**To:** Design
**Subject:** Kick-off: plug-in fan module for the 2U switch

Data centre operators need to replace a worn fan while our switch keeps running. We need a hot-swap fan module; several sit side by side in the switch's rear. Air leaves through the module's visible face, and our colour for that direction is red. Plan for 60,000 a year.

**Use**
- Swapped in under a minute by one hand, later by a gripper with flat jaws. No tools or loose parts.
- Release force at most 15 N. The user must see whether it is latched, and see a green or red status light.
- Carries off 400 W at 15 K air temperature rise.
- The handle and latch hold 100 N, push or pull.
- A 12 mm finger reaches no moving blade, even with the module out and coasting.
- At most 420 g, and at most 25 mm ahead of the front face.

**The bay (fixed)**
- Opening 82.7 wide x 85.5 mm high.
- A 6 mm tab at mid-height on the right wall stops the module 54 mm behind its front face. An upside-down module must stop before its connector mates.
- Two latch windows in the left wall, 11 mm above and below centre, begin 4 mm behind the front face.
- Blind-mate connector: two rows of six, 3.0 mm pitch, floating host half, 16 mm right of and 24 mm below centre, module half ending 88 mm deep. Mating takes 50 N.
- Supply 12 V ±10%, at most 4 A. The host must be able to read the module's type and air direction.

**Environment and standards**
- Air up to 60 °C. Plastic parts over 4 g to UL 94 V-0. The switch must pass CISPR 32 Class A with modules fitted.

**Cost:** aim for 28 USD ex works.

**Means:** we have mould, press and assembly shops, and regular suppliers for castings, machining, extrusions, plating, circuit boards, cables, motors, springs, fasteners and die-cut parts.

## Design

### What the bay and the heat demand

At 60 °C air weighs 1.06 kg/m³, so the air needed is 400 W / (1.06 kg/m³ x 1,005 J/kgK x 15 K) = 0.025 m³/s, or 25 l/s. The stop tab sets the depth: whatever meets it has its rear face at 54 mm. The connector ends at 88 mm.

The load cases are 100 N either way on the handle, 50 N either way on the connector, and 50 N on each catch if two share the pull.

### One fan, placed by the stop tab

Four 40 mm fans fit the same 80 mm square, but bring four motors, eight bearings and four sets of leads. One 80 x 80 x 38 fan wins on cost. It draws 3.5 A and gives 132 CFM (62 l/s) free and 1,350 Pa shut off.

A 1 mm fan plate against the tab puts the fan between 15 and 53 mm. That leaves 15 mm in front for the latch and 20 mm behind for the board and inlet guard.

### The main choices

| Question | Chosen | Alternative | Why it loses |
|---|---|---|---|
| Carrier | folded steel, 0.8 and 1.0 | die-cast aluminium, 1.5 wall | Lighter (4.1 against 6.3 kg/m²), but a honeycomb of 0.8 webs is hard to fill and trim at this cost |
| Latch | sprung slide | tongue cut in the side wall | 35 long, 0.8 thick, flexed 1.85: 3Eδt/2L² = 380 MPa, against a yield of 200 |
| | | captive M4 screw | Seven turns for 5 mm of thread; awkward for a gripper |
| Status light | light pipe through a fan corner hole | wired lamp in front | A second harness past the rotor |

The pipe takes the fan's fourth hole, so three screws hold the fan. It only carries light, so one lamp with a red and a green chip stands on the board, on the pipe's axis and 0.95 from its end.

### Fitting 80 mm of fan into 82.7 mm

The housing's side walls end ahead of the fan. Carrying both walls along it would add 2 x 38 x 80 x 0.8 mm³ of steel, about 38 g, and mass is already tight.

Four skids guide the module instead, 82.2 across, with 0.25 clear a side. The front pair belongs to a moulded retainer. The rear pair is the guard's left wall and an ear of the fan plate. The fan plate's flanges are 84.8 over their outsides, 0.35 clear above and below.

The guard's right wall is set in to x = 32.5 to pass the tab. Upside down, the full-width wall meets the tab instead, and the module stops 74 - 54 = 20 mm short. The connector's funnel and pocket are only 12 deep together, so nothing mates.

### A latch that one finger works

The slide runs behind the grille. Its two catches stand 43.2 from centre, 1.85 into the bay's wall. They lie in the plane of their sheet, so the pull loads them edgewise. At the housing's slot each bears 50 N / (0.8 x 1.0 mm²) = 63 MPa.

The ramp is 20° to the travel. With friction on both ramp and slot it locks at tan 35° = 0.70; I count on 0.65, so it also works dry.

The spring has 0.5 wire, 3.5 mean diameter and 12 coils: 70,000 x 0.5⁴ / (8 x 3.5³ x 12) = 1.06 N/mm. It is fitted 4 mm short of free, so it gives 4.3 N at home and 7.7 N after the 3.2 stroke.

Two prongs pass through the grille to a release button inside the handle. A finger behind the handle squeezes the button toward the post, then pulls. At home the button's dark lip stands 3.2 out beside the handle, which is red for air that leaves at this face. While the bay's wall holds the catches in, the lip stands 3.2 - 1.85 = 1.35 out. This shows the latch's state and gives a flat jaw something to push.

### Keeping the handle on a thin grille

The pull acts at x = 23 and the screws are at 35.8. The handle pries about the flat grille's edge at 38.7, so each screw carries 100 x 15.7 / 2.9 / 2 = 270 N. Over 7.3 mm of full 2.9 thread that is 4 MPa of shear in the plastic.

The screws come from behind, through the retainer, and clamp the grille between the two mouldings. The retainer's left skid passes through the housing's wall, so both side walls share the load.

### Air in, fingers out

The grille has hexagons 4.2 across flats with 0.8 webs. The guard has 21 slots 8 wide, 2,809 mm² in all, clear of the board. At 25 l/s the air passes them at 8.9 m/s, a dynamic pressure of 42 Pa, which leaves most of the fan's pressure for the switch.

The fan's leads need a way in under the guard's left wall. A turned-up fence leaves a slot 9 high there.

### Plugging in blind

The connector's funnel gathers 2.2 sideways and 0.8 up and down, more than the module's play in the bay. Ground pins are 1.4 longer than the power pins, and ENABLE and DIR 1.4 shorter. The board is held by three M3 screws in tapped collars of the guard, 2 mm of thread each. The guard's floor and roof share the four deck rivets, which take the connector's force.

### Pieces, materials and processes

| Pieces | Material | Process | What it asks |
|---|---|---|---|
| Housing | DC01 steel 0.8, zinc plated | progressive die, deep folds on a brake | one bend radius, corner reliefs |
| Fan plate, guard, slide | DC01 steel 1.0, zinc plated | progressive die | 1.0 leaves a land under the 0.72 deep rivet countersinks |
| Handle, button | PC-ABS V0 | injection moulding | draft, cored thick sections |
| Retainer, connector holder | PBT-GF30 V0 | injection moulding | straight pull |
| Light pipe | clear PC | polished mould | parting along its axis |
| Gaskets | conductive fabric on foam | cut to length | one profile per width |
| Label | PET 0.4 | kiss-cut | rounded corners |
| Spring | stainless 304 | coiled | seated at both ends |
| Board | FR4 1.6 | etched, placed, reflowed | edge clear of the inlet slots |

The steel is plated after forming and left unpainted, so riveted seams conduct. Fan, connectors, lamp, screws and rivets are bought.

### Order of assembly

1. Put the slide and spring behind the grille, and press the button on the prongs.
2. Add handle and label, swing in the retainer left skid first, and drive its two screws.
3. Screw the fan to its plate, press in the light pipe, and slide the group into the housing.
4. Screw holder and board to the guard, slide the guard in, plug in the fan, and set five rivets.
5. Stick on four gaskets.

### Check against the brief

| Target | Verdict |
|---|---|
| Swap under a minute, hand or gripper | To be tested; no tools or loose parts |
| Release at most 15 N | 7.7 N from the spring; friction to be tested, above all while the handle is pulled |
| Latch state and status light visible | Latch state shown by 1.85 of the lip's travel, to be tested with users; status light to be tested: how brightly the lamp shows through the cranked pipe |
| 400 W at 15 K | To be tested in the switch |
| 100 N on handle and latch | Open: I estimate that the housing's open corners just reach yield, with a set of about 0.01 mm. They must be stiffened before release, and the module then tested |
| 50 N on connector | To be tested; estimate 155 MPa in the guard against 200 |
| 12 mm finger | Met; the widest opening, at the leads, passes a ball of about 10 |
| 420 g | **Missed**: 450 g, the price of steel. Before release the guard, still steel in the model, must change to 1.2 aluminium, which cuts its 60 g to 60 x 1.2 x 2.7 / 7.85 = 25 and the module to about 415; its bends, its tapped collars and its strength under the connector's 50 N must be worked out again, and a sample weighed, as only 5 g are to spare |
| 25 mm ahead of the face | Met: 22 |
| Fit in the bay | Fits as drawn: 82.2 x 84.8 over the guides, in 82.7 x 85.5; the scatter of the bends must still be added up against that play |
| Upside-down stop | Met: 20 short |
| 4 A | To be tested: the fan takes 3.5 A at 12 V, but may draw more at start-up and at the ends of the ±10% |
| Type and direction readable | Data and DIR pins provided, but the memory chip that tells the type isn't in the model yet; it must be added to the board, and reading to be tested |
| 60 °C, V-0 | V-0 grades chosen, which must hold that rating at each part's thinnest wall; light pipe, label and gaskets are under 4 g each. Fan, board and adhesives at 60 °C to be tested |
| CISPR 32 Class A | To be tested; the handle's lug notches, 7.5 x 7, are the largest holes in the screen while every gasket touches |
| 28 USD | Not costed; the single fan and stamped steel serve it, but quotes for 60,000 a year are still needed |

Three more points stay open:
- The windows begin 1.5 ahead of the catches, so that a cocked module still latches. With 0.2 of play behind each catch in its slot, a home module can therefore creep out 1.7, and the short pins must still make contact there; their overlap with the host's contacts has yet to be worked out.
- The housing's decks stand 0.55 clear of the bay. When the module's front is pressed up or down that far, the opposite gasket barely touches; if the rear tips the other way, it can just lose touch. That opens a slot 77 long in the screen, so the gaskets must become taller or the decks' clearance smaller.
- Nothing mechanical bars a module of the wrong air direction; the host must refuse it, and we have yet to ask the switch's designers whether it will.

design.py (build123d, millimetres) builds the pieces and their assembly, and ends with product, the parts list, where each made piece names the folder of its shop programs. Its other words: bodies: what moves as one, the first standing still; joins: how the copies of a body hold; joints: a tree, each at 0 in the pose drawn; stops: copies that meet at the end of a range; springs: their two ends; cables: drawn only; order: each copy with the way it comes from, and how far; show: about six seconds of the product at work; stands: false if it is held, hung or bolted down; mounted: what a wall, door or bench holds; set: formed after fitting; part_of: the larger machine; yearly: how many are made in a year; spec: the ratings, loads, sizes and flows of such a product; turn: leaves its place by turning; tools: tool points with their payload.

FILE: design.py
"""Hot-swap fan module for a 2U network switch. Datum: the middle of the grille's face, on the fan's axis; y runs into the bay."""
from math import atan2, cos, degrees, radians, sin, tan

from build123d import *


# Sheet
THIN, THICK, BEND_R, K_FACTOR = 0.8, 1.0, 0.5, 0.38
THIN_BEND, THICK_BEND = THIN + BEND_R, THICK + BEND_R  # outside radii
PLAY, SLIP, NEST = 0.2, 0.3, 0.1  # a side: at mouldings and punched holes, across bends, and between sheets that a rivet draws together
RELIEF, LEAD_IN = THICK_BEND + 0.6, 2  # from a wall's outside to the next flange; corners that go in first

# The switch's bay is 82.7 x 85.5. Skids at the front and the rear guide the module in it, 0.25 clear a side.
# A tab on its right wall enters the recess beside the guard and stops the fan plate; it stops an upturned module 20 short.
# Its windows for the catches begin 4 behind the grille's face, so that a module that is cocked on the stop still latches
SKID_X, SKID_H = 41.1, 10
LEFT_SKID, RIGHT_SKID = (7, 8.7, 11.5), (12.2, 12.5, 14.7)  # the front pair: where each begins, where its ramp begins, and its end

# Fan: standard 80 frame, holes on a 71.5 square
FAN, FAN_DEPTH, FAN_FLANGE, FAN_CORNER_R = 80, 38, 4, 4.25
FAN_HOLES, FAN_HOLE_D, FAN_BORE = 71.5, 4.3, 76.6
BARREL_D, FLARE_D, FLARE_END = 80.6, 93, 14.5
FAN_FRONT, VOLTS, FAN_AMPS = 15, 12, 3.5
FAN_REAR = FAN_FRONT + FAN_DEPTH
CORNER = FAN_HOLES / 2
HUB_D, STRUTS, BLADES, TIP_GAP, SHAFT_D = 40, 4, 7, 0.7, 3
LEAD_D, LEAD_X, LEAD_Z, LEAD_PITCH, LEAD_ANGLE, LEAD_NOTCH = 1.2, -38.2, -27, 1.3, 35, (7, 6)

# Housing
WIDTH, HEIGHT, RIGHT_DEPTH = 80, 82.8, 12
LEFT_DEPTH = FAN_FRONT - 0.4
DECK_W = WIDTH - 2 * THIN_BEND
JOGGLE_ANGLE, JOGGLE_UP, JOGGLE_DOWN, DECK_END = 30, 12.5, 52.9, 52
FLOOR_W, TONGUES, TONGUE_END = 69, {1: 68, -1: 52}, 63.8  # the lower deck; the upper and lower tongues' widths
HEX_PITCH, HEX_COLUMNS, HEX_ROWS = 5, 15, 18  # the webs are as wide as the sheet is thick
ROW = HEX_PITCH * cos(radians(30))
GRILLE_LANDS = [(-7.5, 7.5, -ROW, ROW), (25, 40, -4 * ROW, 4 * ROW), (30, 40, -5 * ROW, 5 * ROW), (-40, -32.5, -40, -7.4 * ROW)]  # lance, handle, lamp
LAMP, LAMP_D = (-36.5, -38), 2.2
LANCE_X, LANCE_W, LANCE_DEPTH = 3, 4, 6.2  # the face that the spring bears on, the tab's width and reach
LANCE_CUT = LANCE_DEPTH - THIN_BEND + radians(90) * (BEND_R + K_FACTOR * THIN)

# Handle
HANDLE_H, HANDLE_OUT, HANDLE_RIGHT, HANDLE_LEFT = 39, 22, 39.6, 18.5
POST_W, RETURN_T, HANDLE_WALL, DRAFT = 7, 4, 2, 0.7
POST_LEFT = HANDLE_RIGHT - POST_W
LUG_X, LUG_Z, LUG, LUG_DEPTH = 35.8, 16.3, 6.2, 2
LABEL_W, LABEL_H, LABEL_R, LABEL_Y, LABEL_T = 18.5, 34.5, 1.5, -10.7, 0.4
SCALLOP_R, SCALLOP_DEPTH = 10.5, 1
SCREW_Z, SCREW_HOLE, PILOT_D, PILOT_DEPTH = 10, 3.2, 2.4, 10.5  # the handle's screws
RIB_T, RAIL_Y, RAIL_Z, RAIL_DEPTH, BOSS = 2.2, 4.2, 5.8, 9.5, 5.8  # the retainer

# Latch
SLIDE_H, SLIDE_Y, SLIDE_LEFT, SLIDE_RIB = 23, 2.8, -31.5, 6.4
STROKE, FIT_SHIFT = 3.2, 4.2  # in use, and while the slide is put in
PRONG_W, PRONG_Z, PRONG_OUT = 7.2, 4.8, 13
BUTTON_H, BUTTON_WALL, BUTTON_OUT, BUTTON_R = 19, 1.2, HANDLE_OUT - RETURN_T - SLIP, 1.7
PRONG_X = POST_LEFT - (BUTTON_OUT - BUTTON_R) * tan(radians(DRAFT)) - STROKE - BUTTON_WALL  # squeezed, the button meets the handle
CATCH_FRONT, CATCH_REAR, CATCH_LAND, CATCH_RAMP = 5.5, 13.1, 0.5, 20  # the ramp cams dry, up to a friction of 0.65
CATCH_PLAY = 0.1  # ahead of the catch in its slot; the bay's wall drags it there
SPRING_D, SPRING_WIRE, SPRING_COILS, SPRING_FREE, SPRING_FITTED = 4, 0.5, 12, 19, 15

# Fan plate and guard
PLATE_W, PLATE_H = DECK_W, HEIGHT + 2 * THICK
INLET_D, INLET_W = 76, 68  # with two flats
PLATE_BACK, TOP_END, REAR = FAN_REAR + THICK, 64, 74
EAR_FRONT, EAR_TOP = 64, -23.5
GUARD_RIGHT, GUARD_TOP, STEP_Z, LEDGE_Z, WALL_WINDOW = 32.5, 36, 33, -22.5, (63, 27.5)
SLOT_W, SLOT_H, SLOT_WEB, SLOTS, SLOTS_AT = 8, 17.7, 1.5, (7, 3), (-4.3, 6.1)  # the inlet, 42% of the module's face
FENCE_END, FENCE_TOP = 62, -31  # the floor's turned-up left edge; the leads pass over it and their plug behind it
ROOF_Z, ROOF_ANGLE = 37, 20  # from the guard's top to the upper rivets
RIVET_D, RIVET_HOLE, RIVET_HEAD, RIVET_CONE = 3.2, 3.4, 5.9, 120  # ISO 15980 blind rivet
TONGUE_HOLE, GUARD_HOLE = 3.8, 3.6  # the inner sheets float on the rivets by the scatter of their bends
RIVET_X, RIVET_Y, EAR_RIVET = {1: 25.4, -1: 20}, 59, (68.5, -35)
FAN_SCREW_D, FAN_SCREW_L = 4.8, 10

# Board and holder
BOARD_T, HOLDER_T = 1.6, 3
BOARD_BACK = REAR - THICK - HOLDER_T
BOARD_FRONT = BOARD_BACK - BOARD_T
BOARD_LEFT, BOARD_RIGHT, BOARD_LOW, HOLDER_LEFT = -38.4, 29.5, -37.8, -9.5
BOARD_STEPS, BOARD_TOPS = (1, 9.5), (-22, -11.5, -18)  # its upper edge steps over the third screw and the connector
BOARD_SCREWS, THREAD_D, COLLAR_H = [(-5, -32.5), (24, -33.3), (5.2, -15.5)], 3, 1  # in tapped collars of the guard; the connector lies between the last two
CHEEK_T, CHEEK_FRONT, CHEEK_Z = 1.9, 56, (-41, -24)
HEADER, HEADER_PITCH, LEADS = (-21.5, -29.5), 2, 4  # the fan's: Pico-Lock 2.0
LED_SIZE = (1.6, 1.25, 0.65)  # red and green in one package; it faces the light pipe's end

# Blind-mate connector: 3.0 pitch, two rows of six
PLUG, PLUG_W, PLUG_H, PLUG_L, PLUG_PITCH = (16, -24), 23, 8.2, 18, 3
POCKET_W, POCKET_H, POCKET_L, FUNNEL_L = 17.6, 5.6, 8, 4  # the funnel gathers 2.2 across and 0.8 up and down
PIN_ROWS = ["VIN ENABLE PWM TACH GREEN RED", "VIN GND SDA SCL DIR GND"]  # upper and lower, from the left
PIN_L, STAGGER, PIN_STAGE = 6, 1.4, {"GND": 1, "ENABLE": -1, "DIR": -1}  # ground makes first, sense last
PINS = [(net, (k - 2.5) * PLUG_PITCH, (0.5 - r) * PLUG_PITCH) for r, row in enumerate(PIN_ROWS) for k, net in enumerate(row.split())]

# Light pipe
PIPE_D, PIPE_FLAT, PIPE_END = 4, 1.2, BOARD_FRONT - 1.6
PIPE_OFFSET = Vector(LAMP[0] + CORNER, LAMP[1] + CORNER)
PIPE_TURN = degrees(atan2(PIPE_OFFSET.Y, PIPE_OFFSET.X))

# Gaskets: the bay squeezes them by a third
GASKET_W, NARROW_W, GASKET_H = 10.4, 3, 2
GASKET_L, SIDE_GASKET_L = 77, 80
AXIS_Z = HEIGHT / 2 + GASKET_H

HANDLE_SCREWS = [(LUG_X, -SCREW_Z), (LUG_X, SCREW_Z)]
FAN_SCREWS = [(-CORNER, CORNER), (CORNER, CORNER), (CORNER, -CORNER)]  # the fourth corner takes the light pipe
TOP = PLATE_H / 2
DECK_RIVETS = [Location((way * x, RIVET_Y, level * TOP), (90 - 90 * level, 0, 0)) for level, x in RIVET_X.items() for way in (-1, 1)]
EAR_RIVET_AT = Location((SKID_X, *EAR_RIVET), (0, 90, 0))
LOW = (Align.CENTER, Align.CENTER, Align.MIN)


def across(y):
    """The plane at depth y, with the module's x and z; its normal points out of the bay."""
    return Plane.XZ.offset(-y)


def block(x, y, z, mode=Mode.ADD):
    """A box between pairs of limits."""
    with Locations((min(x), min(y), min(z))):
        Box(*(max(v) - min(v) for v in (x, y, z)), align=Align.MIN, mode=mode)


def bent(plane, points, thick, start, end):
    """Sheet along a middle line in the plane, from start to end along the plane's normal."""
    with BuildSketch(plane.offset(start)) as section:
        with BuildLine():
            FilletPolyline(*points, radius=BEND_R + thick / 2)
        trace(line_width=thick)
    extrude(section.sketch, amount=end - start, dir=plane.z_dir)


def corners(piece, axis, y):
    """The corners of a sheet's outline at depth y: its short edges along the axis."""
    return [e for e in piece.edges().filter_by(axis) if abs(e.center().Y - y) < 0.01 and e.length < THICK + 0.01]


def honeycomb(width, height, web, lands):
    """Hexagons in a field about the axis, cut off at its rim and at the lands (x0, x1, z0, z1) that stay solid."""
    cells = [((c - HEX_COLUMNS // 2 - r % 2 / 2) * HEX_PITCH, (r - HEX_ROWS // 2) * ROW) for r in range(HEX_ROWS + 1) for c in range(HEX_COLUMNS + r % 2)]
    with BuildSketch() as field:
        with Locations(cells):
            RegularPolygon((HEX_PITCH - web) / 2, 6, major_radius=False, rotation=30)
        Rectangle(width, height, mode=Mode.INTERSECT)
        for x0, x1, z0, z1 in lands:
            with Locations((x0, z0)):
                Rectangle(x1 - x0, z1 - z0, align=Align.MIN, mode=Mode.SUBTRACT)
    return Sketch([f for f in field.faces() if f.area > 5])


def make_housing():
    land, run, mid = (HEIGHT - THIN) / 2, THIN / tan(radians(JOGGLE_ANGLE)), THIN / 2
    deck = [(mid, land), (JOGGLE_UP, land), (JOGGLE_UP + run, land + THIN), (JOGGLE_DOWN, land + THIN), (JOGGLE_DOWN + run, land), (TONGUE_END, land)]
    side, side_h = (WIDTH - THIN) / 2, HEIGHT / 2 - THIN_BEND
    with BuildPart() as housing:
        bent(Plane.YZ, [(y, -z) for y, z in deck[::-1]] + deck, THIN, -DECK_W / 2, DECK_W / 2)
        bent(Plane.XY, [(-side, LEFT_DEPTH), (-side, mid), (side, mid), (side, RIGHT_DEPTH)], THIN, -side_h, side_h)
        for way in (-1, 1):
            block((way * FLOOR_W / 2, way * WIDTH), (JOGGLE_UP - 0.5, REAR), (-HEIGHT, -side_h), Mode.SUBTRACT)
            for level, tongue in TONGUES.items():  # the decks narrow to tongues that run under the fan plate's flanges
                block((way * tongue / 2, way * WIDTH), (DECK_END, REAR), (0, level * HEIGHT), Mode.SUBTRACT)
            # Notches for the handle's lugs
            block((LUG_X - LUG / 2 - PLAY, WIDTH), (0, THIN_BEND), (way * (LUG_Z - LUG / 2 - PLAY), way * (LUG_Z + LUG / 2 + 3 * PLAY)), Mode.SUBTRACT)
            # Slots for the catches
            block((-WIDTH / 2, -WIDTH / 2 + THIN), (CATCH_FRONT - CATCH_PLAY, CATCH_REAR + PLAY), (way * (SLIDE_H / 2 - THICK - SLIP), way * (SLIDE_H / 2 + SLIP)), Mode.SUBTRACT)
        # The window for the retainer's left skid
        block((-WIDTH / 2, -WIDTH / 2 + THIN), (LEFT_SKID[0] - PLAY, LEFT_SKID[2] + NEST), (-SKID_H / 2 - PLAY, SKID_H / 2 + PLAY), Mode.SUBTRACT)
        chamfer(corners(housing, Axis.Z, TONGUE_END), LEAD_IN)
        fillet(corners(housing, Axis.Z, DECK_END) + corners(housing, Axis.X, LEFT_DEPTH) + corners(housing, Axis.X, RIGHT_DEPTH), 0.5)
        with Locations(DECK_RIVETS):
            Hole(TONGUE_HOLE / 2, 2 * THICK)
        with BuildSketch(across(0)):
            with Locations(LAMP):
                Circle(LAMP_D / 2)
            with Locations(HANDLE_SCREWS):
                Circle(SCREW_HOLE / 2)
            with Locations((PRONG_X - THICK, 0)), GridLocations(0, 2 * PRONG_Z, 1, 2):  # the prongs' holes; their left ends stop the slide
                Rectangle(THICK + FIT_SHIFT, PRONG_W + 2 * SLIP, align=(Align.MIN, Align.CENTER))
            with Locations((LANCE_X + THIN_BEND, 0)):
                Rectangle(LANCE_CUT, LANCE_W, align=(Align.MAX, Align.CENTER))
        extrude(amount=-THIN, mode=Mode.SUBTRACT)
        # The lanced tab seats the spring.
        bent(Plane.XY, [(LANCE_X + 2, mid), (LANCE_X + mid, mid), (LANCE_X + mid, LANCE_DEPTH)], THIN, -LANCE_W / 2, LANCE_W / 2)
        with BuildSketch(across(0)):
            add(honeycomb(HEX_COLUMNS * HEX_PITCH, HEX_ROWS * ROW, THIN, GRILLE_LANDS))
        extrude(amount=-THIN, mode=Mode.SUBTRACT)
    return housing.part


def make_fan_plate():
    mid, flange = FAN_REAR + THICK / 2, TOP - THICK / 2
    with BuildPart() as plate:
        bent(Plane.YZ, [(TOP_END, flange), (mid, flange), (mid, -flange), (REAR, -flange)], THICK, -PLATE_W / 2, PLATE_W / 2)
        with BuildSketch(across(FAN_REAR)) as face:  # wider at the fan's holes
            Rectangle(FAN, FAN)
            chamfer(face.vertices(), (FAN - PLATE_W) / 2)
        extrude(amount=-THICK)
        for way in (-1, 1):  # the floor is as wide as the lower deck
            block((way * FLOOR_W / 2, way * WIDTH), (FAN_REAR, REAR), (-TOP, -FAN / 2), Mode.SUBTRACT)
        block((FLOOR_W / 2 - 1.2, WIDTH), (EAR_FRONT - 3, EAR_FRONT), (-TOP, 0), Mode.SUBTRACT)  # the ear's relief
        bent(Plane.XZ, [(0, -flange), (SKID_X - THICK / 2, -flange), (SKID_X - THICK / 2, EAR_TOP)], THICK, -REAR, -EAR_FRONT)  # the ear is the right rear skid
        fillet([e for e in plate.edges().filter_by(Axis.X) if abs(e.center().Z - EAR_TOP) < 0.01], 1)
        for level, tongue in TONGUES.items():  # slots through the bends for the housing's tongues
            block((-tongue / 2 - 0.5, tongue / 2 + 0.5), (FAN_REAR, FAN_REAR + THICK_BEND + 0.2), (level * (HEIGHT / 2 - THIN - 2 * SLIP), level * TOP), Mode.SUBTRACT)
        with BuildSketch(across(FAN_REAR)):
            Circle(INLET_D / 2)
            Rectangle(INLET_W, FAN, mode=Mode.INTERSECT)
            with Locations(FAN_SCREWS):
                Circle(FAN_SCREW_D / 2 + 0.1)
            with Locations(Location((-CORNER, -CORNER), PIPE_TURN)):  # the flat in this hole keys the light pipe
                Circle(FAN_HOLE_D / 2)
                with Locations((0, PIPE_FLAT + 0.05)):
                    Rectangle(FAN_HOLE_D, THICK, align=(Align.CENTER, Align.MIN), mode=Mode.SUBTRACT)
            with Locations((-FAN / 2, LEAD_Z)):  # wider than the fan's notch, so that the leads bear on plastic
                RectangleRounded(*(size + 2 for size in LEAD_NOTCH), 1)
        extrude(amount=-THICK, mode=Mode.SUBTRACT)
        with Locations(*DECK_RIVETS, EAR_RIVET_AT):
            CounterSinkHole(RIVET_HOLE / 2, RIVET_HEAD / 2, THICK, RIVET_CONE)
    return plate.part


def board_outline(left):
    """The corners of the board and its holder, from this left end."""
    limits = (left, *BOARD_STEPS, BOARD_RIGHT)
    return [(left, BOARD_LOW), (BOARD_RIGHT, BOARD_LOW)] + [(x, top) for k, top in enumerate(BOARD_TOPS) for x in limits[k:k + 2]][::-1]


def make_guard():
    """Its floor and roof lie inside the housing's tongues, so the deck rivets take the connector's push and pull.
    Its left wall is the left rear skid; only the right wall is set in, which keys the module.
    A fence on the floor keeps fingers out of the opening under the left wall."""
    mid, deck, ear = REAR - THICK / 2, HEIGHT / 2 - THIN - NEST - THICK / 2, SKID_X - 1.5 * THICK - NEST
    left, right, edge, ledge = THICK / 2 - SKID_X, GUARD_RIGHT - THICK / 2, PLATE_BACK + NEST, LEDGE_Z - THICK / 2
    knee = mid - (deck - ROOF_Z) / tan(radians(ROOF_ANGLE))
    with BuildPart() as guard:
        bent(Plane.XY, [(left, edge), (left, mid), (right, mid), (right, edge)], THICK, LEDGE_Z + BEND_R, GUARD_TOP)
        for fold in ([(mid, -deck), (edge, -deck)], [(mid, ROOF_Z), (knee, deck), (edge, deck)]):  # floor and roof
            bent(Plane.YZ, [(mid, 0), *fold], THICK, RELIEF - SKID_X, GUARD_RIGHT - RELIEF)
        bent(Plane.XY, [(0, mid), (ear, mid), (ear, TOP_END)], THICK, EAR_RIVET[1] - 4, EAR_RIVET[1] + 4)
        bent(Plane.XZ, [(right, 0), (right, ledge), (WIDTH / 2 - THICK, ledge)], THICK, RELIEF - REAR, -edge)
        bent(Plane.XZ, [(0, -deck), (left + SLIP, -deck), (left + SLIP, FENCE_TOP)], THICK, -FENCE_END, -edge)  # inside the skid's plane
        chamfer([e for e in corners(guard, Axis.Z, edge) if abs(e.center().Z) > GUARD_TOP], LEAD_IN)
        fillet([e for y in (edge, FENCE_END) for e in corners(guard, Axis.X, y) if e.center().X < -WIDTH / 2], LEAD_IN)
        with BuildSketch(Plane.YZ.offset(GUARD_RIGHT)):  # the right wall steps down past the fan's screw, and has a small window
            Polygon((edge, STEP_Z), (TOP_END, STEP_Z), (TOP_END + 2, GUARD_TOP), (edge, GUARD_TOP), align=None)
            with Locations(WALL_WINDOW):
                Rectangle(4, 2)
        extrude(amount=-THICK, mode=Mode.SUBTRACT)
        with BuildSketch(across(REAR - THICK)), Locations(BOARD_SCREWS):
            Circle((THREAD_D + THICK) / 2)
        extrude(amount=COLLAR_H)
        with BuildSketch(across(REAR)) as slots:  # inlet slots, too narrow for a finger
            with Locations(SLOTS_AT), GridLocations(SLOT_W + SLOT_WEB, SLOT_H + SLOT_WEB, *SLOTS):
                Rectangle(SLOT_W, SLOT_H)
            Polygon(*board_outline(BOARD_LEFT), align=None, mode=Mode.SUBTRACT)
            fillet(slots.vertices(), 1)
            with Locations(PLUG):
                RectangleRounded(PLUG_W + 2 * SLIP, PLUG_H + 2 * SLIP, 0.8)
            with Locations(BOARD_SCREWS):
                Circle(THREAD_D / 2)
        extrude(amount=THICK + COLLAR_H, mode=Mode.SUBTRACT)
        with Locations(*DECK_RIVETS, EAR_RIVET_AT):
            Hole(GUARD_HOLE / 2, 3 * THICK)
    return guard.part


def make_holder():
    """It spaces the board from the guard and locates the connector; its cheek shuts the opening under the ledge."""
    cheek = ((GUARD_RIGHT, CHEEK_Z[1]), CHEEK_T, CHEEK_Z[1] - CHEEK_Z[0])
    bridge = ((GUARD_RIGHT, CHEEK_Z[1]), GUARD_RIGHT - BOARD_RIGHT, CHEEK_Z[1] - BOARD_LOW)
    with BuildPart() as holder:
        with BuildSketch(across(BOARD_BACK)) as plan:
            Polygon(*board_outline(HOLDER_LEFT), align=None)
            for corner, width, height in (cheek, bridge):
                with Locations(corner):
                    Rectangle(width, height, align=Align.MAX)
            fillet(plan.vertices(), 0.5)
        extrude(amount=-HOLDER_T, taper=1)
        with BuildSketch(across(BOARD_BACK)), Locations(cheek[0]):
            RectangleRounded(*cheek[1:], 0.5, align=Align.MAX)
        extrude(amount=BOARD_BACK - CHEEK_FRONT, taper=0.5)
        with BuildSketch(across(BOARD_BACK)):
            with Locations(PLUG):
                RectangleRounded(PLUG_W + PLAY, PLUG_H + PLAY, 0.5)
            with Locations(BOARD_SCREWS):
                Circle((THREAD_D + THICK + PLAY) / 2)
        extrude(amount=-HOLDER_T, taper=-1, mode=Mode.SUBTRACT)
    return holder.part

def make_slide():
    mid, rib, tip = SLIDE_Y + THICK / 2, (SLIDE_H - THICK) / 2, -WIDTH / 2 - STROKE
    seat, neck = LANCE_X - SPRING_FITTED, SLIDE_H / 2 - RELIEF
    knee = CATCH_FRONT + CATCH_LAND + (-SKID_X - tip) / tan(radians(CATCH_RAMP))
    with BuildPart() as slide:
        bent(Plane.YZ, [(SLIDE_RIB, -rib), (mid, -rib), (mid, rib), (SLIDE_RIB, rib)], THICK, SLIDE_LEFT, PRONG_X - 3)
        # Two catches in the planes of the ribs: a square front, a ramp down to the skids' plane, and a chamfer on to the housing's wall
        with BuildSketch([Plane.XY.offset(z - THICK / 2) for z in (-rib, rib)]):
            Polygon((tip, CATCH_FRONT), (SLIDE_LEFT + 12, CATCH_FRONT), (SLIDE_LEFT + 12, SLIDE_RIB), (SLIDE_LEFT + 7.5, CATCH_REAR), (-WIDTH / 2, CATCH_REAR), (-SKID_X, knee), (tip, CATCH_FRONT + CATCH_LAND), align=None)
        extrude(amount=THICK)
        # Two prongs for the button; the shoulders beside them ride on the grille
        bent(Plane.XY, [(0, mid), (PRONG_X - THICK / 2, mid), (PRONG_X - THICK / 2, -PRONG_OUT)], THICK, -neck, neck)
        with BuildSketch(across(THIN + PLAY)):
            Rectangle(WIDTH, SLIDE_H)
            with GridLocations(0, 2 * PRONG_Z, 1, 2):
                Rectangle(WIDTH, PRONG_W, mode=Mode.SUBTRACT)
        extrude(amount=HANDLE_OUT, mode=Mode.SUBTRACT)
        fillet(corners(slide, Axis.X, -PRONG_OUT), 1)
        with BuildSketch(across(SLIDE_Y)):  # the spring's window and tongue
            with Locations((seat, 0)):
                Rectangle(SPRING_FITTED + THIN + 2 * SLIP, SPRING_D + 2 * SLIP, align=(Align.MIN, Align.CENTER))
                SlotOverall(SPRING_FITTED, SPRING_D - 2 * SPRING_WIRE - 2 * SLIP, mode=Mode.SUBTRACT)
            add(honeycomb(12 * HEX_PITCH, 4 * ROW, THICK, [(-15, 7.5, -ROW, ROW), (20, 40, -40, 40)]))
        extrude(amount=-THICK, mode=Mode.SUBTRACT)
    return slide.part


def make_button():
    """The release. It lines the finger room, where the handle traps it on the prongs. Its lip stands out beside the handle:
    by the whole stroke when the catches are home, and a flat jaw can push it in."""
    left, right, lip = PRONG_X - THICK - BUTTON_WALL, PRONG_X + BUTTON_WALL, HANDLE_LEFT - STROKE
    inner = HANDLE_WALL - BUTTON_OUT
    with BuildPart() as button:
        with BuildSketch() as plan:
            Polygon((right, -1), (left, -1), (left, inner), (lip, inner), (lip, -BUTTON_OUT), (right, -BUTTON_OUT), align=None)
            fillet(plan.vertices().group_by(Axis.Y)[0].sort_by(Axis.X)[-1], BUTTON_R)
            fillet([v for v in plan.vertices() if v.X < left + 0.1], 0.9)
        extrude(amount=BUTTON_H / 2, taper=0.5, both=True)
        for way in (-1, 1):  # slots, 0.08 tight on the prongs' inner edges
            with BuildSketch(Plane.XY.offset(way * (PRONG_Z - PRONG_W / 2))), Locations((PRONG_X - THICK / 2, -PRONG_OUT)):
                Rectangle(THICK - 0.08, PRONG_OUT, align=(Align.CENTER, Align.MIN))
            extrude(amount=way * BUTTON_H / 2, taper=-0.5, mode=Mode.SUBTRACT)
    return button.part


def make_spring():
    with BuildPart() as spring:
        Cylinder(SPRING_D / 2, SPRING_FITTED, align=LOW)
        Hole(SPRING_D / 2 - SPRING_WIRE)
    return spring.part


LABEL_PLANE = Plane((HANDLE_RIGHT + LABEL_Y * tan(radians(DRAFT)) - LABEL_T, LABEL_Y, 0), x_dir=(sin(radians(DRAFT)), cos(radians(DRAFT)), 0), z_dir=(cos(radians(DRAFT)), -sin(radians(DRAFT)), 0))


def finger_room():
    """What lies behind the handle's return, beside its post."""
    inner = RETURN_T - HANDLE_OUT
    with BuildPart() as room:
        with BuildSketch() as plan:
            Polygon((-WIDTH, 0), (-WIDTH, inner), (POST_LEFT + inner * tan(radians(DRAFT)), inner), (POST_LEFT, 0), align=None)
            fillet(plan.vertices().group_by(Axis.Y)[0].sort_by(Axis.X)[-1], 1.5)
        extrude(amount=HEIGHT, both=True)
    return room.part


def scallop():
    """The shallow arch in the handle's root."""
    with BuildPart() as arch:
        with Locations((HANDLE_RIGHT, SCALLOP_R - SCALLOP_DEPTH, 0)):
            Cylinder(SCALLOP_R, 2 * HANDLE_WALL + 2, rotation=(0, 90, 0))
    return arch.part


def make_handle():
    with BuildPart() as handle:
        with BuildSketch(across(0)):
            with Locations((HANDLE_RIGHT, 0)):
                RectangleRounded(HANDLE_RIGHT - HANDLE_LEFT, HANDLE_H, 1.5, align=(Align.MAX, Align.CENTER))
        extrude(amount=HANDLE_OUT, taper=DRAFT)
        fillet(handle.faces().sort_by(Axis.Y)[0].edges(), 1)
        add(finger_room(), mode=Mode.SUBTRACT)
        with BuildSketch(across(0)):
            with Locations((LUG_X, -LUG_Z), (LUG_X, LUG_Z)):
                RectangleRounded(LUG, LUG, 1.2)
        extrude(amount=-LUG_DEPTH, taper=1)
        with BuildSketch(across(LUG_DEPTH)), Locations((LUG_X, -LUG_Z), (LUG_X, LUG_Z)):  # cores in the lugs
            RectangleRounded(LUG / 2, LUG / 2, 0.6)
        extrude(amount=LUG_DEPTH + 1, taper=1, mode=Mode.SUBTRACT)
        with BuildSketch(across(0)):  # cores in the post
            with Locations((HANDLE_RIGHT - POST_W / 2 - 0.2, 0)), GridLocations(0, 7.2, 1, 2):
                RectangleRounded(POST_W - 2 * HANDLE_WALL + 0.2, 5.6, 1)
        extrude(amount=HANDLE_OUT - HANDLE_WALL - 0.2, taper=0.5, mode=Mode.SUBTRACT)
        with BuildSketch(across(RETURN_T - HANDLE_OUT)):  # ribbed pockets behind the return
            with Locations((HANDLE_LEFT + HANDLE_WALL + 0.4, 0)), GridLocations(0, 11.8, 1, 3):
                RectangleRounded(9.8, 10.4, 1, align=(Align.MIN, Align.CENTER))
        extrude(amount=1.2, taper=1, mode=Mode.SUBTRACT)
        with BuildSketch(across(0)):  # pilots for the screws
            with Locations(HANDLE_SCREWS):
                Circle(PILOT_D / 2)
        extrude(amount=PILOT_DEPTH, taper=0.5, mode=Mode.SUBTRACT)
        add(scallop(), mode=Mode.SUBTRACT)
        with BuildSketch(LABEL_PLANE):
            RectangleRounded(LABEL_W + 2 * PLAY, LABEL_H + 2 * PLAY, LABEL_R + PLAY)
        extrude(amount=1, mode=Mode.SUBTRACT)
        with BuildSketch(LABEL_PLANE):  # cores under the label
            with GridLocations(0, 29.4, 1, 2):
                RectangleRounded(LABEL_W - 2.5, 2.4, 1)
            with Locations((-4.5, 0)), GridLocations(0, 2 * SCREW_Z, 1, 2):
                RectangleRounded(6.5, 3.6, 1)
        extrude(amount=HANDLE_WALL + 0.4 - POST_W, taper=2, mode=Mode.SUBTRACT)
    return handle.part


def make_label():
    with BuildPart() as label:
        with BuildSketch():
            RectangleRounded(LABEL_W, LABEL_H, LABEL_R)
        extrude(amount=LABEL_T)
    return label.part


def make_retainer():
    """The handle's screws clamp the grille under its two bosses; its rails keep the slide in. Its ends are the front skids.
    The left one passes through the housing's wall, so that both walls take the handle's push and pull."""
    rim, head, height = WIDTH / 2 - THIN_BEND, PRONG_X + 2, 2 * SCREW_Z + BOSS
    ribs = [((0, way * RAIL_Z), 2 * rim, RIB_T) for way in (-1, 1)] + [((way * (rim - RIB_T / 2), 0), RIB_T, 2 * RAIL_Z) for way in (-1, 1)] + [((head + RIB_T / 2, 0), RIB_T, height)]
    feet = [(place, BOSS, BOSS) for place in HANDLE_SCREWS] + [((way * (rim - RIB_T / 2), 0), RIB_T, span) for way, span in ((-1, 2 * RAIL_Z), (1, 2 * SCREW_Z))]
    with BuildPart() as retainer:
        for bars, amount in ((ribs, -RAIL_DEPTH), (feet, RAIL_Y - THIN)):
            with BuildSketch(across(RAIL_Y)) as plan:
                for place, width, span in bars:
                    with Locations(place):
                        Rectangle(width, span)
                fillet(plan.vertices(), 0.5)
            extrude(amount=amount, taper=0.5)
        with BuildSketch(across(RAIL_Y)):
            with Locations(((rim + head) / 2, 0)):
                RectangleRounded(rim - head, height, 0.5)
        extrude(amount=-RIB_T, taper=0.5)
        for way, (start, land, end) in ((-1, LEFT_SKID), (1, RIGHT_SKID)):
            root = rim - RIB_T + 0.3
            with BuildSketch(across(start)), Locations((way * (root + SKID_X) / 2, 0)):
                RectangleRounded(SKID_X - root, SKID_H, 0.5)
            extrude(amount=start - end, taper=0.5)
            with BuildSketch():
                Polygon((way * SKID_X, land), (way * SKID_X, end), (way * WIDTH / 2, end), align=None)
            extrude(amount=SKID_H, both=True, mode=Mode.SUBTRACT)
        with BuildSketch():  # room to swing it in about the left skid
            Polygon((-rim, LEFT_SKID[2]), (1 - rim, FAN_FRONT), (-rim, FAN_FRONT), align=None)
        extrude(amount=height, both=True, mode=Mode.SUBTRACT)
        with BuildSketch(across(THIN)), Locations(HANDLE_SCREWS):
            Circle(SCREW_HOLE / 2)
        extrude(amount=THIN - RAIL_Y - RIB_T, mode=Mode.SUBTRACT)
    return retainer.part


def gasket(width, length):
    with BuildPart() as strip:
        with BuildSketch(Plane.YZ):
            with BuildLine():
                ends = [(0, 0), (0, GASKET_H / 5)], [(width, GASKET_H / 5), (width, 0)]
                Polyline(ends[0][1], ends[0][0], ends[1][1], ends[1][0])
                EllipticalCenterArc((width / 2, GASKET_H / 5), width / 2, 0.8 * GASKET_H, arc_size=180)
            make_face()
        extrude(amount=length / 2, both=True)
    return strip.part


def make_deck_gasket():
    return gasket(GASKET_W, GASKET_L)


def make_side_gasket():
    return gasket(GASKET_W, SIDE_GASKET_L)


def make_narrow_gasket():  # leaves room for the catches
    return gasket(NARROW_W, SIDE_GASKET_L)


def make_light_pipe():  # along y through the fan's corner, cranked along x to the lamp hole
    crank, shoulder = PIPE_OFFSET.length, THIN + 2 * SLIP
    with BuildPart() as pipe:
        for x, d, start, end in [(crank, LAMP_D - 2 * PLAY, 0, shoulder), (crank, 3, shoulder, 3), (0, 5.4, FAN_FRONT - 1.5, FAN_FRONT), (0, PIPE_D, FAN_FRONT, PIPE_END)]:
            with BuildSketch(across(start)), Locations((x, 0)):
                Circle(d / 2)
            extrude(amount=start - end)
        for x, d, y in [(crank, 3, 3), (0, PIPE_D, FAN_FRONT - 1.5)]:
            with BuildSketch(across(y)), Locations((x, 0)):
                Circle(d / 2)
        loft()
        ends = pipe.edges().group_by(Axis.Y)
        chamfer(ends[0] + ends[-1], 0.4)
        with BuildSketch(across(FAN_FRONT)):  # four crush ribs hold it in the fan's hole
            with PolarLocations(0, 2, angular_range=180):
                Rectangle(PIPE_D + 1, 0.6)
            Circle(FAN_HOLE_D / 2 + 0.045, mode=Mode.INTERSECT)
        extrude(amount=-6)
        block((-PIPE_D, PIPE_D), (FAN_REAR - 1, PIPE_END), (PIPE_FLAT, PIPE_D), Mode.SUBTRACT)  # the flat that the fan plate keys
    return pipe.part


def make_board():  # its x and y are the module's x and z
    with BuildPart() as board:
        with BuildSketch() as outline:
            Polygon(*board_outline(BOARD_LEFT), align=None)
            fillet(outline.vertices(), 1)
            with Locations(BOARD_SCREWS):
                Circle(SCREW_HOLE / 2, mode=Mode.SUBTRACT)
        extrude(amount=BOARD_T)
    return board.part


def polarised(width, height, cut):
    """The connector's section: its lower corners, at +y, are cut."""
    with BuildSketch() as section:
        Rectangle(width, height)
        chamfer(section.vertices().group_by(Axis.Y)[-1], cut)
        fillet(section.vertices(), 0.4)
    return section.sketch


def make_connector():
    """The funnel leads the host's floating half into the pocket before any pin touches."""
    throat, floor = PLUG_L - FUNNEL_L, PLUG_L - FUNNEL_L - POCKET_L
    pocket = Pos(Z=throat) * polarised(POCKET_W, POCKET_H, 1)
    with BuildPart() as plug:
        extrude(polarised(PLUG_W, PLUG_H, 1.6), PLUG_L)
        loft([pocket, Pos(Z=PLUG_L) * polarised(PLUG_W - 1, PLUG_H - 1, 1.3)], mode=Mode.SUBTRACT)
        extrude(pocket, -POCKET_L, mode=Mode.SUBTRACT)
        for net, x, z in PINS:
            with Locations((x, -z, floor)):
                Box(0.64, 0.64, PIN_L + STAGGER * PIN_STAGE.get(net, 0), align=LOW)
    return plug.part


def make_fan_header():  # it lies on the board with its mouth toward -x
    with BuildPart() as header:
        Box(7, 12, 2, align=LOW)
        block((-3.5, 1.5), (-5, 5), (0.3, 1.7), Mode.SUBTRACT)
        block((-1, 1), (-6, 6), (0.3, 1.7), Mode.SUBTRACT)  # windows for the plug's locks
    return header.part


def make_fan_plug():  # in the header's frame
    with BuildPart() as plug:
        with BuildSketch(Plane.XY.offset(0.3)):
            Polygon((-6.5, 0), (1.5, 0), (1.5, 3.8), (-5.3, 3.8), (-5.3, 4.4), (0.8, 4.4), (0.8, 4.9), (-1, 5.4), (-1, 5), (-6.5, 5), align=None)
            mirror(about=Plane.XZ)
        extrude(amount=1.4)
    return plug.part


def make_status_lamp():  # it lies on the board and shines along z
    with BuildPart() as lamp:
        Box(*LED_SIZE, align=LOW)
    return lamp.part


def make_fan_frame():
    """Along z from the outlet face."""
    rear, bore = FAN_DEPTH - FAN_FLANGE, FAN_BORE / 2
    with BuildPart() as frame:
        with BuildSketch(Plane.XY, Plane.XY.offset(rear)):
            RectangleRounded(FAN, FAN, FAN_CORNER_R)
        extrude(amount=FAN_FLANGE)
        with BuildSketch(Plane.XZ) as barrel:
            Polygon((0, FAN_FLANGE), (FLARE_D / 2, FAN_FLANGE), (BARREL_D / 2, FLARE_END), (BARREL_D / 2, rear), (FLARE_D / 2, rear), (FLARE_D / 2, FAN_DEPTH), (0, FAN_DEPTH), align=None)
            fillet([v for v in barrel.vertices() if abs(v.X - BARREL_D / 2) < 0.01], 4)
        revolve(axis=Axis.Z)
        with GridLocations(FAN_HOLES, FAN_HOLES, 2, 2):
            Cylinder(FAN_CORNER_R - 0.2, FAN_DEPTH, align=LOW)
        with BuildSketch():
            RectangleRounded(FAN, FAN, FAN_CORNER_R)
        extrude(amount=FAN_DEPTH, mode=Mode.INTERSECT)
        for way in (-1, 1):  # the upper posts are open troughs
            block((way * 24, way * FAN / 2), (CORNER - 3.5, CORNER - 1.2), (FAN_FLANGE, rear))
            block((way * (CORNER - 2.5), way * FAN), (CORNER - 1.2, FAN), (FAN_FLANGE, FAN_DEPTH + THICK - FAN_SCREW_L), Mode.SUBTRACT)
        with BuildSketch(Plane.XZ):  # the bore, flared at both ends
            Polygon((0, 0), (bore + 0.9, 0), (bore, 6), (bore, rear), (bore + 0.9, FAN_DEPTH), (0, FAN_DEPTH), align=None)
        revolve(axis=Axis.Z, mode=Mode.SUBTRACT)
        # Motor base, struts and stator
        Cylinder(HUB_D / 2, 8, align=LOW)
        with PolarLocations(0, STRUTS, -LEAD_ANGLE):
            Box(bore + 1.2, 3, 7, align=(Align.MIN, Align.CENTER, Align.MIN))
        with PolarLocations(HUB_D / 2 - 1, 1, -LEAD_ANGLE):  # the leads' channel
            Box(bore - HUB_D / 2 + 2.2, 7, 2.5, align=(Align.MIN, Align.CENTER, Align.MIN))
            Box(FAN / 2, 5.4, 1.6, align=(Align.MIN, Align.CENTER, Align.MIN), mode=Mode.SUBTRACT)
        Cylinder(HUB_D / 2 - 4.5, 28, align=LOW)
        with Locations((0, 0, 2)):
            Cylinder(SHAFT_D / 2 + 0.02, FAN_DEPTH, align=LOW, mode=Mode.SUBTRACT)
        with GridLocations(FAN_HOLES, FAN_HOLES, 2, 2):
            Hole(FAN_HOLE_D / 2)
        # The leads are tucked through a slit and lie behind a keeper in each flange
        low, high = LEAD_Z - LEAD_NOTCH[1] / 2, LEAD_Z + LEAD_NOTCH[1] / 2
        block(((FAN - LEAD_NOTCH[0]) / 2, FAN / 2 - 1), (low, high), (0, FAN_DEPTH), Mode.SUBTRACT)
        block((FAN / 2 - 1, FAN), (high - 1, high), (0, FAN_DEPTH), Mode.SUBTRACT)
    return frame.part


def make_fan_rotor():
    tip = FAN_BORE / 2 - TIP_GAP
    with BuildSketch() as section:
        with BuildLine():
            edge = [(HUB_D / 2 - 1, 0), (28, 1.5), (tip * cos(radians(10)), tip * sin(radians(10)))]
            back = [tuple(Vector(p).rotate(Axis.Z, angle))[:2] for p, angle in zip(edge, (7, 5, 3))]
            ThreePointArc(edge), ThreePointArc(back), Line(edge[0], back[0]), Line(edge[2], back[2])
        make_face()
    blade = Solid.extrude_linear_with_rotation(section.face(), (0, 0, 0), (0, 0, 22), 44)
    with BuildPart() as rotor:
        with Locations((0, 0, 9)):
            Cylinder(HUB_D / 2, 26.5, align=LOW)
        fillet(rotor.edges().sort_by(Axis.Z)[-1], 3)
        with Locations((0, 0, 10)), PolarLocations(0, BLADES):
            add(blade)
        Cylinder(HUB_D / 2 - 4, 31, align=LOW, mode=Mode.SUBTRACT)
        with Locations((0, 0, 2.1)):
            Cylinder(SHAFT_D / 2, 30, align=LOW)
    return rotor.part


def make_fan_label():
    with BuildPart() as label:
        Cylinder(HUB_D / 2 - 1.5, 0.1, align=LOW)
    return label.part


def rivet(grip):
    """A countersunk blind rivet as set; its head is flush with z = 0."""
    sink, tail = (RIVET_HEAD - RIVET_D) / 2 / tan(radians(RIVET_CONE / 2)), -grip - 2.2
    with BuildPart() as body:
        with BuildSketch(Plane.XZ):
            Polygon((0.9, 0), (RIVET_HEAD / 2, 0), (RIVET_D / 2, -sink), (RIVET_D / 2, -grip), (2.2, -grip), (2.2, -grip - 1), (RIVET_D / 2, tail), (0, tail), (0, -grip), (0.9, -grip), align=None)
        revolve(axis=Axis.Z)
    return body.part


def screw(d, length, head_d, head_h, point=0.0):
    """A cross-recessed pan head screw."""
    with BuildPart() as body:
        Cylinder(head_d / 2, head_h, align=LOW)
        fillet(body.edges().sort_by(Axis.Z)[-1], head_h / 2)
        with BuildSketch(Plane.XZ):
            Polygon((0, 0), (d / 2, 0), (d / 2, (point or 0.35) - length), (d / 2 - (0.5 * point or 0.35), -length), (0, -length), align=None)
        revolve(axis=Axis.Z)
        with Locations((0, 0, head_h)), PolarLocations(0, 2, angular_range=180):
            Box(0.55 * head_d, 0.7, 1.2 * head_h, mode=Mode.SUBTRACT)
    return body.part


def front(x, y, z):
    """A place whose z axis points out of the bay."""
    return Location((x, y, z + AXIS_Z), (90, 0, 0))


def back(x, y, z):
    """A place whose z axis points into the bay."""
    return Location((x, y, z + AXIS_Z), (-90, 0, 0))

if __name__ == "__main__":
    datum = Location((0, 0, AXIS_Z))
    fan = back(0, FAN_FRONT, 0) * Rot(0, 0, 180)
    deck_gasket, deck_rivet = make_deck_gasket(), rivet(2 * THICK + THIN + NEST)
    fan_screw, handle_screw, board_screw = screw(FAN_SCREW_D, FAN_SCREW_L, 6.4, 1.6, 1), screw(2.9, 16, 5.5, 2.4, 2.3), screw(THREAD_D, 6, 5.6, 2.4)
    assembly = Compound(children=[
        datum * make_housing(),  # Housing-1
        datum * make_fan_plate(),  # Fan plate-1
        datum * make_guard(),  # Guard-1
        datum * make_slide(),  # Latch slide-1
        datum * Location((LANCE_X, SLIDE_Y + THICK / 2, 0), (0, -90, 0)) * make_spring(),  # Latch spring-1
        datum * make_button(),  # Release button-1
        datum * make_handle(),  # Handle-1
        datum * LABEL_PLANE.location * make_label(),  # Label-1
        datum * make_retainer(),  # Retainer-1
        *[datum * Rot(0, turn, 0) * Pos(0, THIN_BEND, HEIGHT / 2) * deck_gasket for turn in (0, 180)],  # Deck gasket
        datum * Location((WIDTH / 2, THIN_BEND, 0), (0, 90, 0)) * make_side_gasket(),  # Side gasket-1
        datum * Location((-WIDTH / 2, THIN_BEND, 0), (0, -90, 0)) * make_narrow_gasket(),  # Narrow gasket-1
        datum * Location((-CORNER, 0, -CORNER), (0, -PIPE_TURN, 0)) * make_light_pipe(),  # Light pipe-1
        fan * make_fan_frame(),  # Fan frame-1
        fan * make_fan_rotor(),  # Fan rotor-1
        front(0, FAN_FRONT, 0) * make_fan_label(),  # Fan label-1
        front(0, BOARD_BACK, 0) * make_board(),  # Board-1
        back(PLUG[0], BOARD_BACK, PLUG[1]) * make_connector(),  # Connector-1
        datum * make_holder(),  # Connector holder-1
        front(HEADER[0], BOARD_FRONT, HEADER[1]) * make_fan_header(),  # Fan header-1
        front(HEADER[0], BOARD_FRONT, HEADER[1]) * make_fan_plug(),  # Fan plug-1
        front(-CORNER, BOARD_FRONT, -CORNER) * make_status_lamp(),  # Status lamp-1
        *[datum * place * deck_rivet for place in DECK_RIVETS],  # Deck rivet
        datum * EAR_RIVET_AT * rivet(2 * THICK + NEST),  # Guard rivet-1
        *[back(x, PLATE_BACK, z) * fan_screw for x, z in FAN_SCREWS],  # Fan screw
        *[back(x, RAIL_Y + RIB_T, z) * handle_screw for x, z in HANDLE_SCREWS],  # Handle screw
        *[front(x, BOARD_FRONT, z) * board_screw for x, z in BOARD_SCREWS],  # Board screw
    ])

def lead(k):
    """One of the fan's leads: along a strut, down the fan's side, into its plug."""
    out, aside = Vector(-cos(radians(LEAD_ANGLE)), 0, -sin(radians(LEAD_ANGLE))), (1.5 - k) * LEAD_PITCH
    start = Vector(0, FAN_FRONT + 0.9, AXIS_Z) + out.rotate(Axis.Y, 90) * aside
    z, plug = AXIS_Z + LEAD_Z + aside, (HEADER[0] - 6.5, BOARD_FRONT - 1, AXIS_Z + HEADER[1] + (1.5 - k) * HEADER_PITCH)
    way = [(start + out * (HUB_D / 2 - 1), out), (start + out * 44, out), ((LEAD_X, FAN_FRONT + 5, z), IN), ((LEAD_X, PLATE_BACK + 1, z), IN), (plug, RIGHT)]
    return {"d": LEAD_D, "finish": "black plastic", "through": [["frame", list(point), list(heading)] for point, heading in way]}


def copies(name, count):
    return [f"{name}-{k + 1}" for k in range(count)]


IN, OUT, UP, DOWN, LEFT, RIGHT = [0, 1, 0], [0, -1, 0], [0, 0, 1], [0, 0, -1], [-1, 0, 0], [1, 0, 0]
PULL, MATE = 100, 50  # newtons, either way: on the handle, whose pull the two catches hold between them; on the connector
SPRING_Y = SLIDE_Y + THICK / 2
STEEL = {"material": "steel DC01", "finish": "zinc steel"}
FOAM = {"material": "foam", "finish": "#b4b4b4 fabric"}  # nickel-copper fabric over foam
FAN_UNIT = "fan 80 x 38 12 V 42 W 132 CFM 1350 Pa, PWM and tach"
product = {
    "name": "Hot-swap fan module",
    "yearly": 60000,
    "pieces": {
        "Housing": {"folder": "housing", **STEEL},
        "Fan plate": {"folder": "fan_plate", **STEEL},
        "Guard": {"folder": "guard", **STEEL},
        "Latch slide": {"folder": "slide", **STEEL},
        "Latch spring": {"folder": "spring", "material": "stainless steel 304", "finish": "stainless steel"},
        "Release button": {"folder": "button", "material": "PC-ABS V0", "finish": "#3c4456 plastic"},
        "Handle": {"folder": "handle", "material": "PC-ABS V0", "finish": "#e02530 plastic"},
        "Label": {"folder": "label", "material": "PET", "finish": "#d6d8d8 plastic"},
        "Retainer": {"folder": "retainer", "material": "PBT-GF30 V0", "finish": "black plastic"},
        "Connector holder": {"folder": "holder", "material": "PBT-GF30 V0", "finish": "black plastic"},
        "Deck gasket": {"folder": "deck_gasket", **FOAM},
        "Side gasket": {"folder": "side_gasket", **FOAM},
        "Narrow gasket": {"folder": "narrow_gasket", **FOAM},
        "Light pipe": {"folder": "light_pipe", "material": "PC", "finish": "clear"},
        "Board": {"folder": "board", "material": "FR4", "finish": "black plastic"},  # black solder mask
        "Fan frame": {"bought": FAN_UNIT, "material": "PBT-GF30 V0", "finish": "black plastic", "grams": 150},  # with its stator, bearings and driver
        "Fan rotor": {"bought": FAN_UNIT, "material": "PBT-GF30 V0", "finish": "black plastic", "grams": 70},  # with its steel cup, magnet and shaft
        "Fan label": {"bought": "round sticker 37", "material": "PET", "finish": "#d6d8d8 plastic", "grams": 0.1},  # comes stuck on the fan
        "Connector": {"bought": "blind-mate header 2 x 6, 3.0 pitch, 5 A, three pin lengths", "material": "PA6-GF30 V0", "finish": "black plastic", "grams": 4},  # gold-plated pins with through-hole tails
        "Fan header": {"bought": "Pico-Lock 2.0 header, 4 ways, 6.5 A", "material": "PA6-GF30 V0", "finish": "black plastic", "grams": 0.4},
        "Fan plug": {"bought": "Pico-Lock 2.0 plug, 4 ways, 6.5 A", "material": "PA6 V0", "finish": "black plastic", "grams": 0.3},  # comes crimped on the fan's leads
        "Status lamp": {"bought": "two-colour LED, red and green, 1.6 x 1.25 x 0.65", "material": "FR4", "finish": "#f0f0e8 plastic", "grams": 0.01},
        "Deck rivet": {"bought": "blind rivet ISO 15980 3.2 x 6", "set": True, "material": "cold-heading steel C10C", "finish": "zinc steel"},
        "Guard rivet": {"bought": "blind rivet ISO 15980 3.2 x 6", "set": True, "material": "cold-heading steel C10C", "finish": "zinc steel"},
        "Fan screw": {"bought": "thread-forming fan screw 4.8 x 10", "material": "cold-heading steel C10C", "finish": "blackened steel",
                      "threads": [{"male": True, "d": FAN_SCREW_D, "pitch": -1.6, "from": [0, 0, 0], "to": [0, 0, -FAN_SCREW_L]}]},
        "Handle screw": {"bought": "TAPPING 2.9x16"},
        "Board screw": {"bought": "ISO7045 M3x6"},
    },
    "bodies": {"frame": ["Housing-1"], "slide": ["Latch slide-1", "Release button-1"], "rotor": ["Fan rotor-1"]},
    "joins": [["Label-1", "Handle-1", "glue"], ["Fan label-1", "Fan frame-1", "glue"],  # labels and gaskets are self-adhesive
              *[[strip, "Housing-1", "glue"] for strip in (*copies("Deck gasket", 2), "Side gasket-1", "Narrow gasket-1")],
              ["Connector-1", "Board-1", "solder"], ["Fan header-1", "Board-1", "solder"], ["Status lamp-1", "Board-1", "solder"], ["Fan plug-1", "Fan header-1", "snap"],
              ["Release button-1", "Latch slide-1", "press"], ["Light pipe-1", "Fan frame-1", "press"],
              *[[board_screw, "Guard-1", "glue"] for board_screw in copies("Board screw", 3)]],  # thread locker
    "joints": [{"name": "latch", "type": "slide", "on": "frame", "moves": "slide", "at": [0, SPRING_Y, AXIS_Z], "axis": RIGHT, "range": [0, STROKE]},
               {"name": "fan", "type": "hinge", "on": "frame", "moves": "rotor", "at": [0, FAN_FRONT + FAN_DEPTH / 2, AXIS_Z], "axis": IN}],
    "stops": [{"joint": "latch", "at": 0, "between": ["Latch slide-1", "Housing-1"]}, {"joint": "latch", "at": STROKE, "between": ["Release button-1", "Handle-1"]}],
    "springs": [{"copy": "Latch spring-1", "from": ["frame", [LANCE_X, SPRING_Y, AXIS_Z]], "to": ["slide", [LANCE_X - SPRING_FITTED, SPRING_Y, AXIS_Z]]}],
    "cables": [lead(k) for k in range(LEADS)],  # 12 V, ground, tach, PWM
    "order": [
        {"put": ["Housing-1"]},
        {"put": ["Latch slide-1"], "path": [[FIT_SHIFT, 0, 0], [0, 80, 0]]},
        {"put": ["Latch spring-1"], "from": IN, "travel": 65},  # slipped over the slide's tongue and squeezed in
        {"put": ["Release button-1"], "from": OUT, "travel": 20},
        {"put": ["Handle-1"], "from": OUT, "travel": 25},
        {"put": ["Label-1"], "from": RIGHT, "travel": 10},
        {"put": ["Retainer-1"], "turn": {"at": [(THIN - WIDTH) / 2, LEFT_SKID[1], AXIS_Z], "axis": UP, "angle": 9}, "path": [[2.5, 0.4, 0], [0, 65, 0]]},  # left skid first
        {"put": copies("Handle screw", 2), "from": IN, "travel": 75},
        {"group": "fan", "steps": [
            {"put": ["Fan frame-1", "Fan rotor-1"]},
            {"put": ["Fan label-1"], "from": OUT, "travel": 5},
            {"put": ["Fan plate-1"], "from": IN, "travel": 20},
            {"put": copies("Fan screw", 3), "from": IN, "travel": 35},
            {"put": ["Light pipe-1"], "from": OUT, "travel": 60}]},
        {"put": ["@fan"], "from": IN, "travel": 70},
        {"group": "guard", "steps": [
            {"put": ["Guard-1"]},
            {"put": ["Connector holder-1"], "from": OUT, "travel": 25},
            {"group": "board", "steps": [{"put": ["Board-1"]}, {"put": ["Fan header-1"], "from": OUT, "travel": 5}, {"put": ["Status lamp-1"], "from": OUT, "travel": 5}, {"put": ["Connector-1"], "from": IN, "travel": 10}]},
            {"put": ["@board"], "from": OUT, "travel": 40},
            {"put": copies("Board screw", 3), "from": OUT, "travel": 25}]},
        {"put": ["@guard"], "from": IN, "travel": 25},
        {"put": ["Fan plug-1"], "path": [[-5.2, 0, 0], [0, -3, 1.6], [-20, 0, 0]]},  # through the slot behind the guard's fence
        {"put": ["Guard rivet-1"], "from": RIGHT, "travel": 10},
        {"put": ["Deck rivet-1", "Deck rivet-2"], "from": UP, "travel": 10},
        {"put": ["Deck rivet-3", "Deck rivet-4"], "from": DOWN, "travel": 10},
        *[{"put": [strip], "from": way, "travel": 10} for strip, way in (("Deck gasket-1", UP), ("Deck gasket-2", DOWN), ("Side gasket-1", RIGHT), ("Narrow gasket-1", LEFT))]],
    "show": [{"move": {"latch": STROKE}, "seconds": 1}, {"move": {"latch": 0}, "seconds": 0.5}, {"light": True, "seconds": 0.5}, {"move": {"fan": 2160}, "seconds": 4, "steady": True}],
    "stands": False, "mounted": ["Housing-1"], "part_of": "network switch",  # it lies in its bay, held by the gaskets and the catches
    "spec": {"volts": VOLTS, "watts": VOLTS * FAN_AMPS, "grams": 450,
             "mates": [["Fan frame-1", "fan 80"], ["Fan plate-1", "fan 80 seat"]],
             "swap": {"pull": OUT, "grip": "Handle-1", "release": "latch", "tools": False},
             "air": {"in": IN, "watts": 400, "rise": 15},
             "work": [{"drive": "latch", "by": "finger", "out": "latch", "travel": STROKE}],
             "loads": [*[{"on": "Handle-1", "newtons": PULL, "way": way, "at": [23, y, AXIS_Z]} for way, y in ((OUT, RETURN_T - HANDLE_OUT), (IN, -HANDLE_OUT))],
                       *[{"on": "Latch slide-1", "newtons": PULL / 2, "way": IN, "at": [-WIDTH / 2 - GASKET_H, CATCH_FRONT, AXIS_Z + way * (SLIDE_H - THICK) / 2]} for way in (-1, 1)],
                       *[{"on": "Connector-1", "newtons": MATE, "way": way, "at": [PLUG[0], BOARD_BACK + PLUG_L, AXIS_Z + PLUG[1]]} for way in (OUT, IN)]]},
}
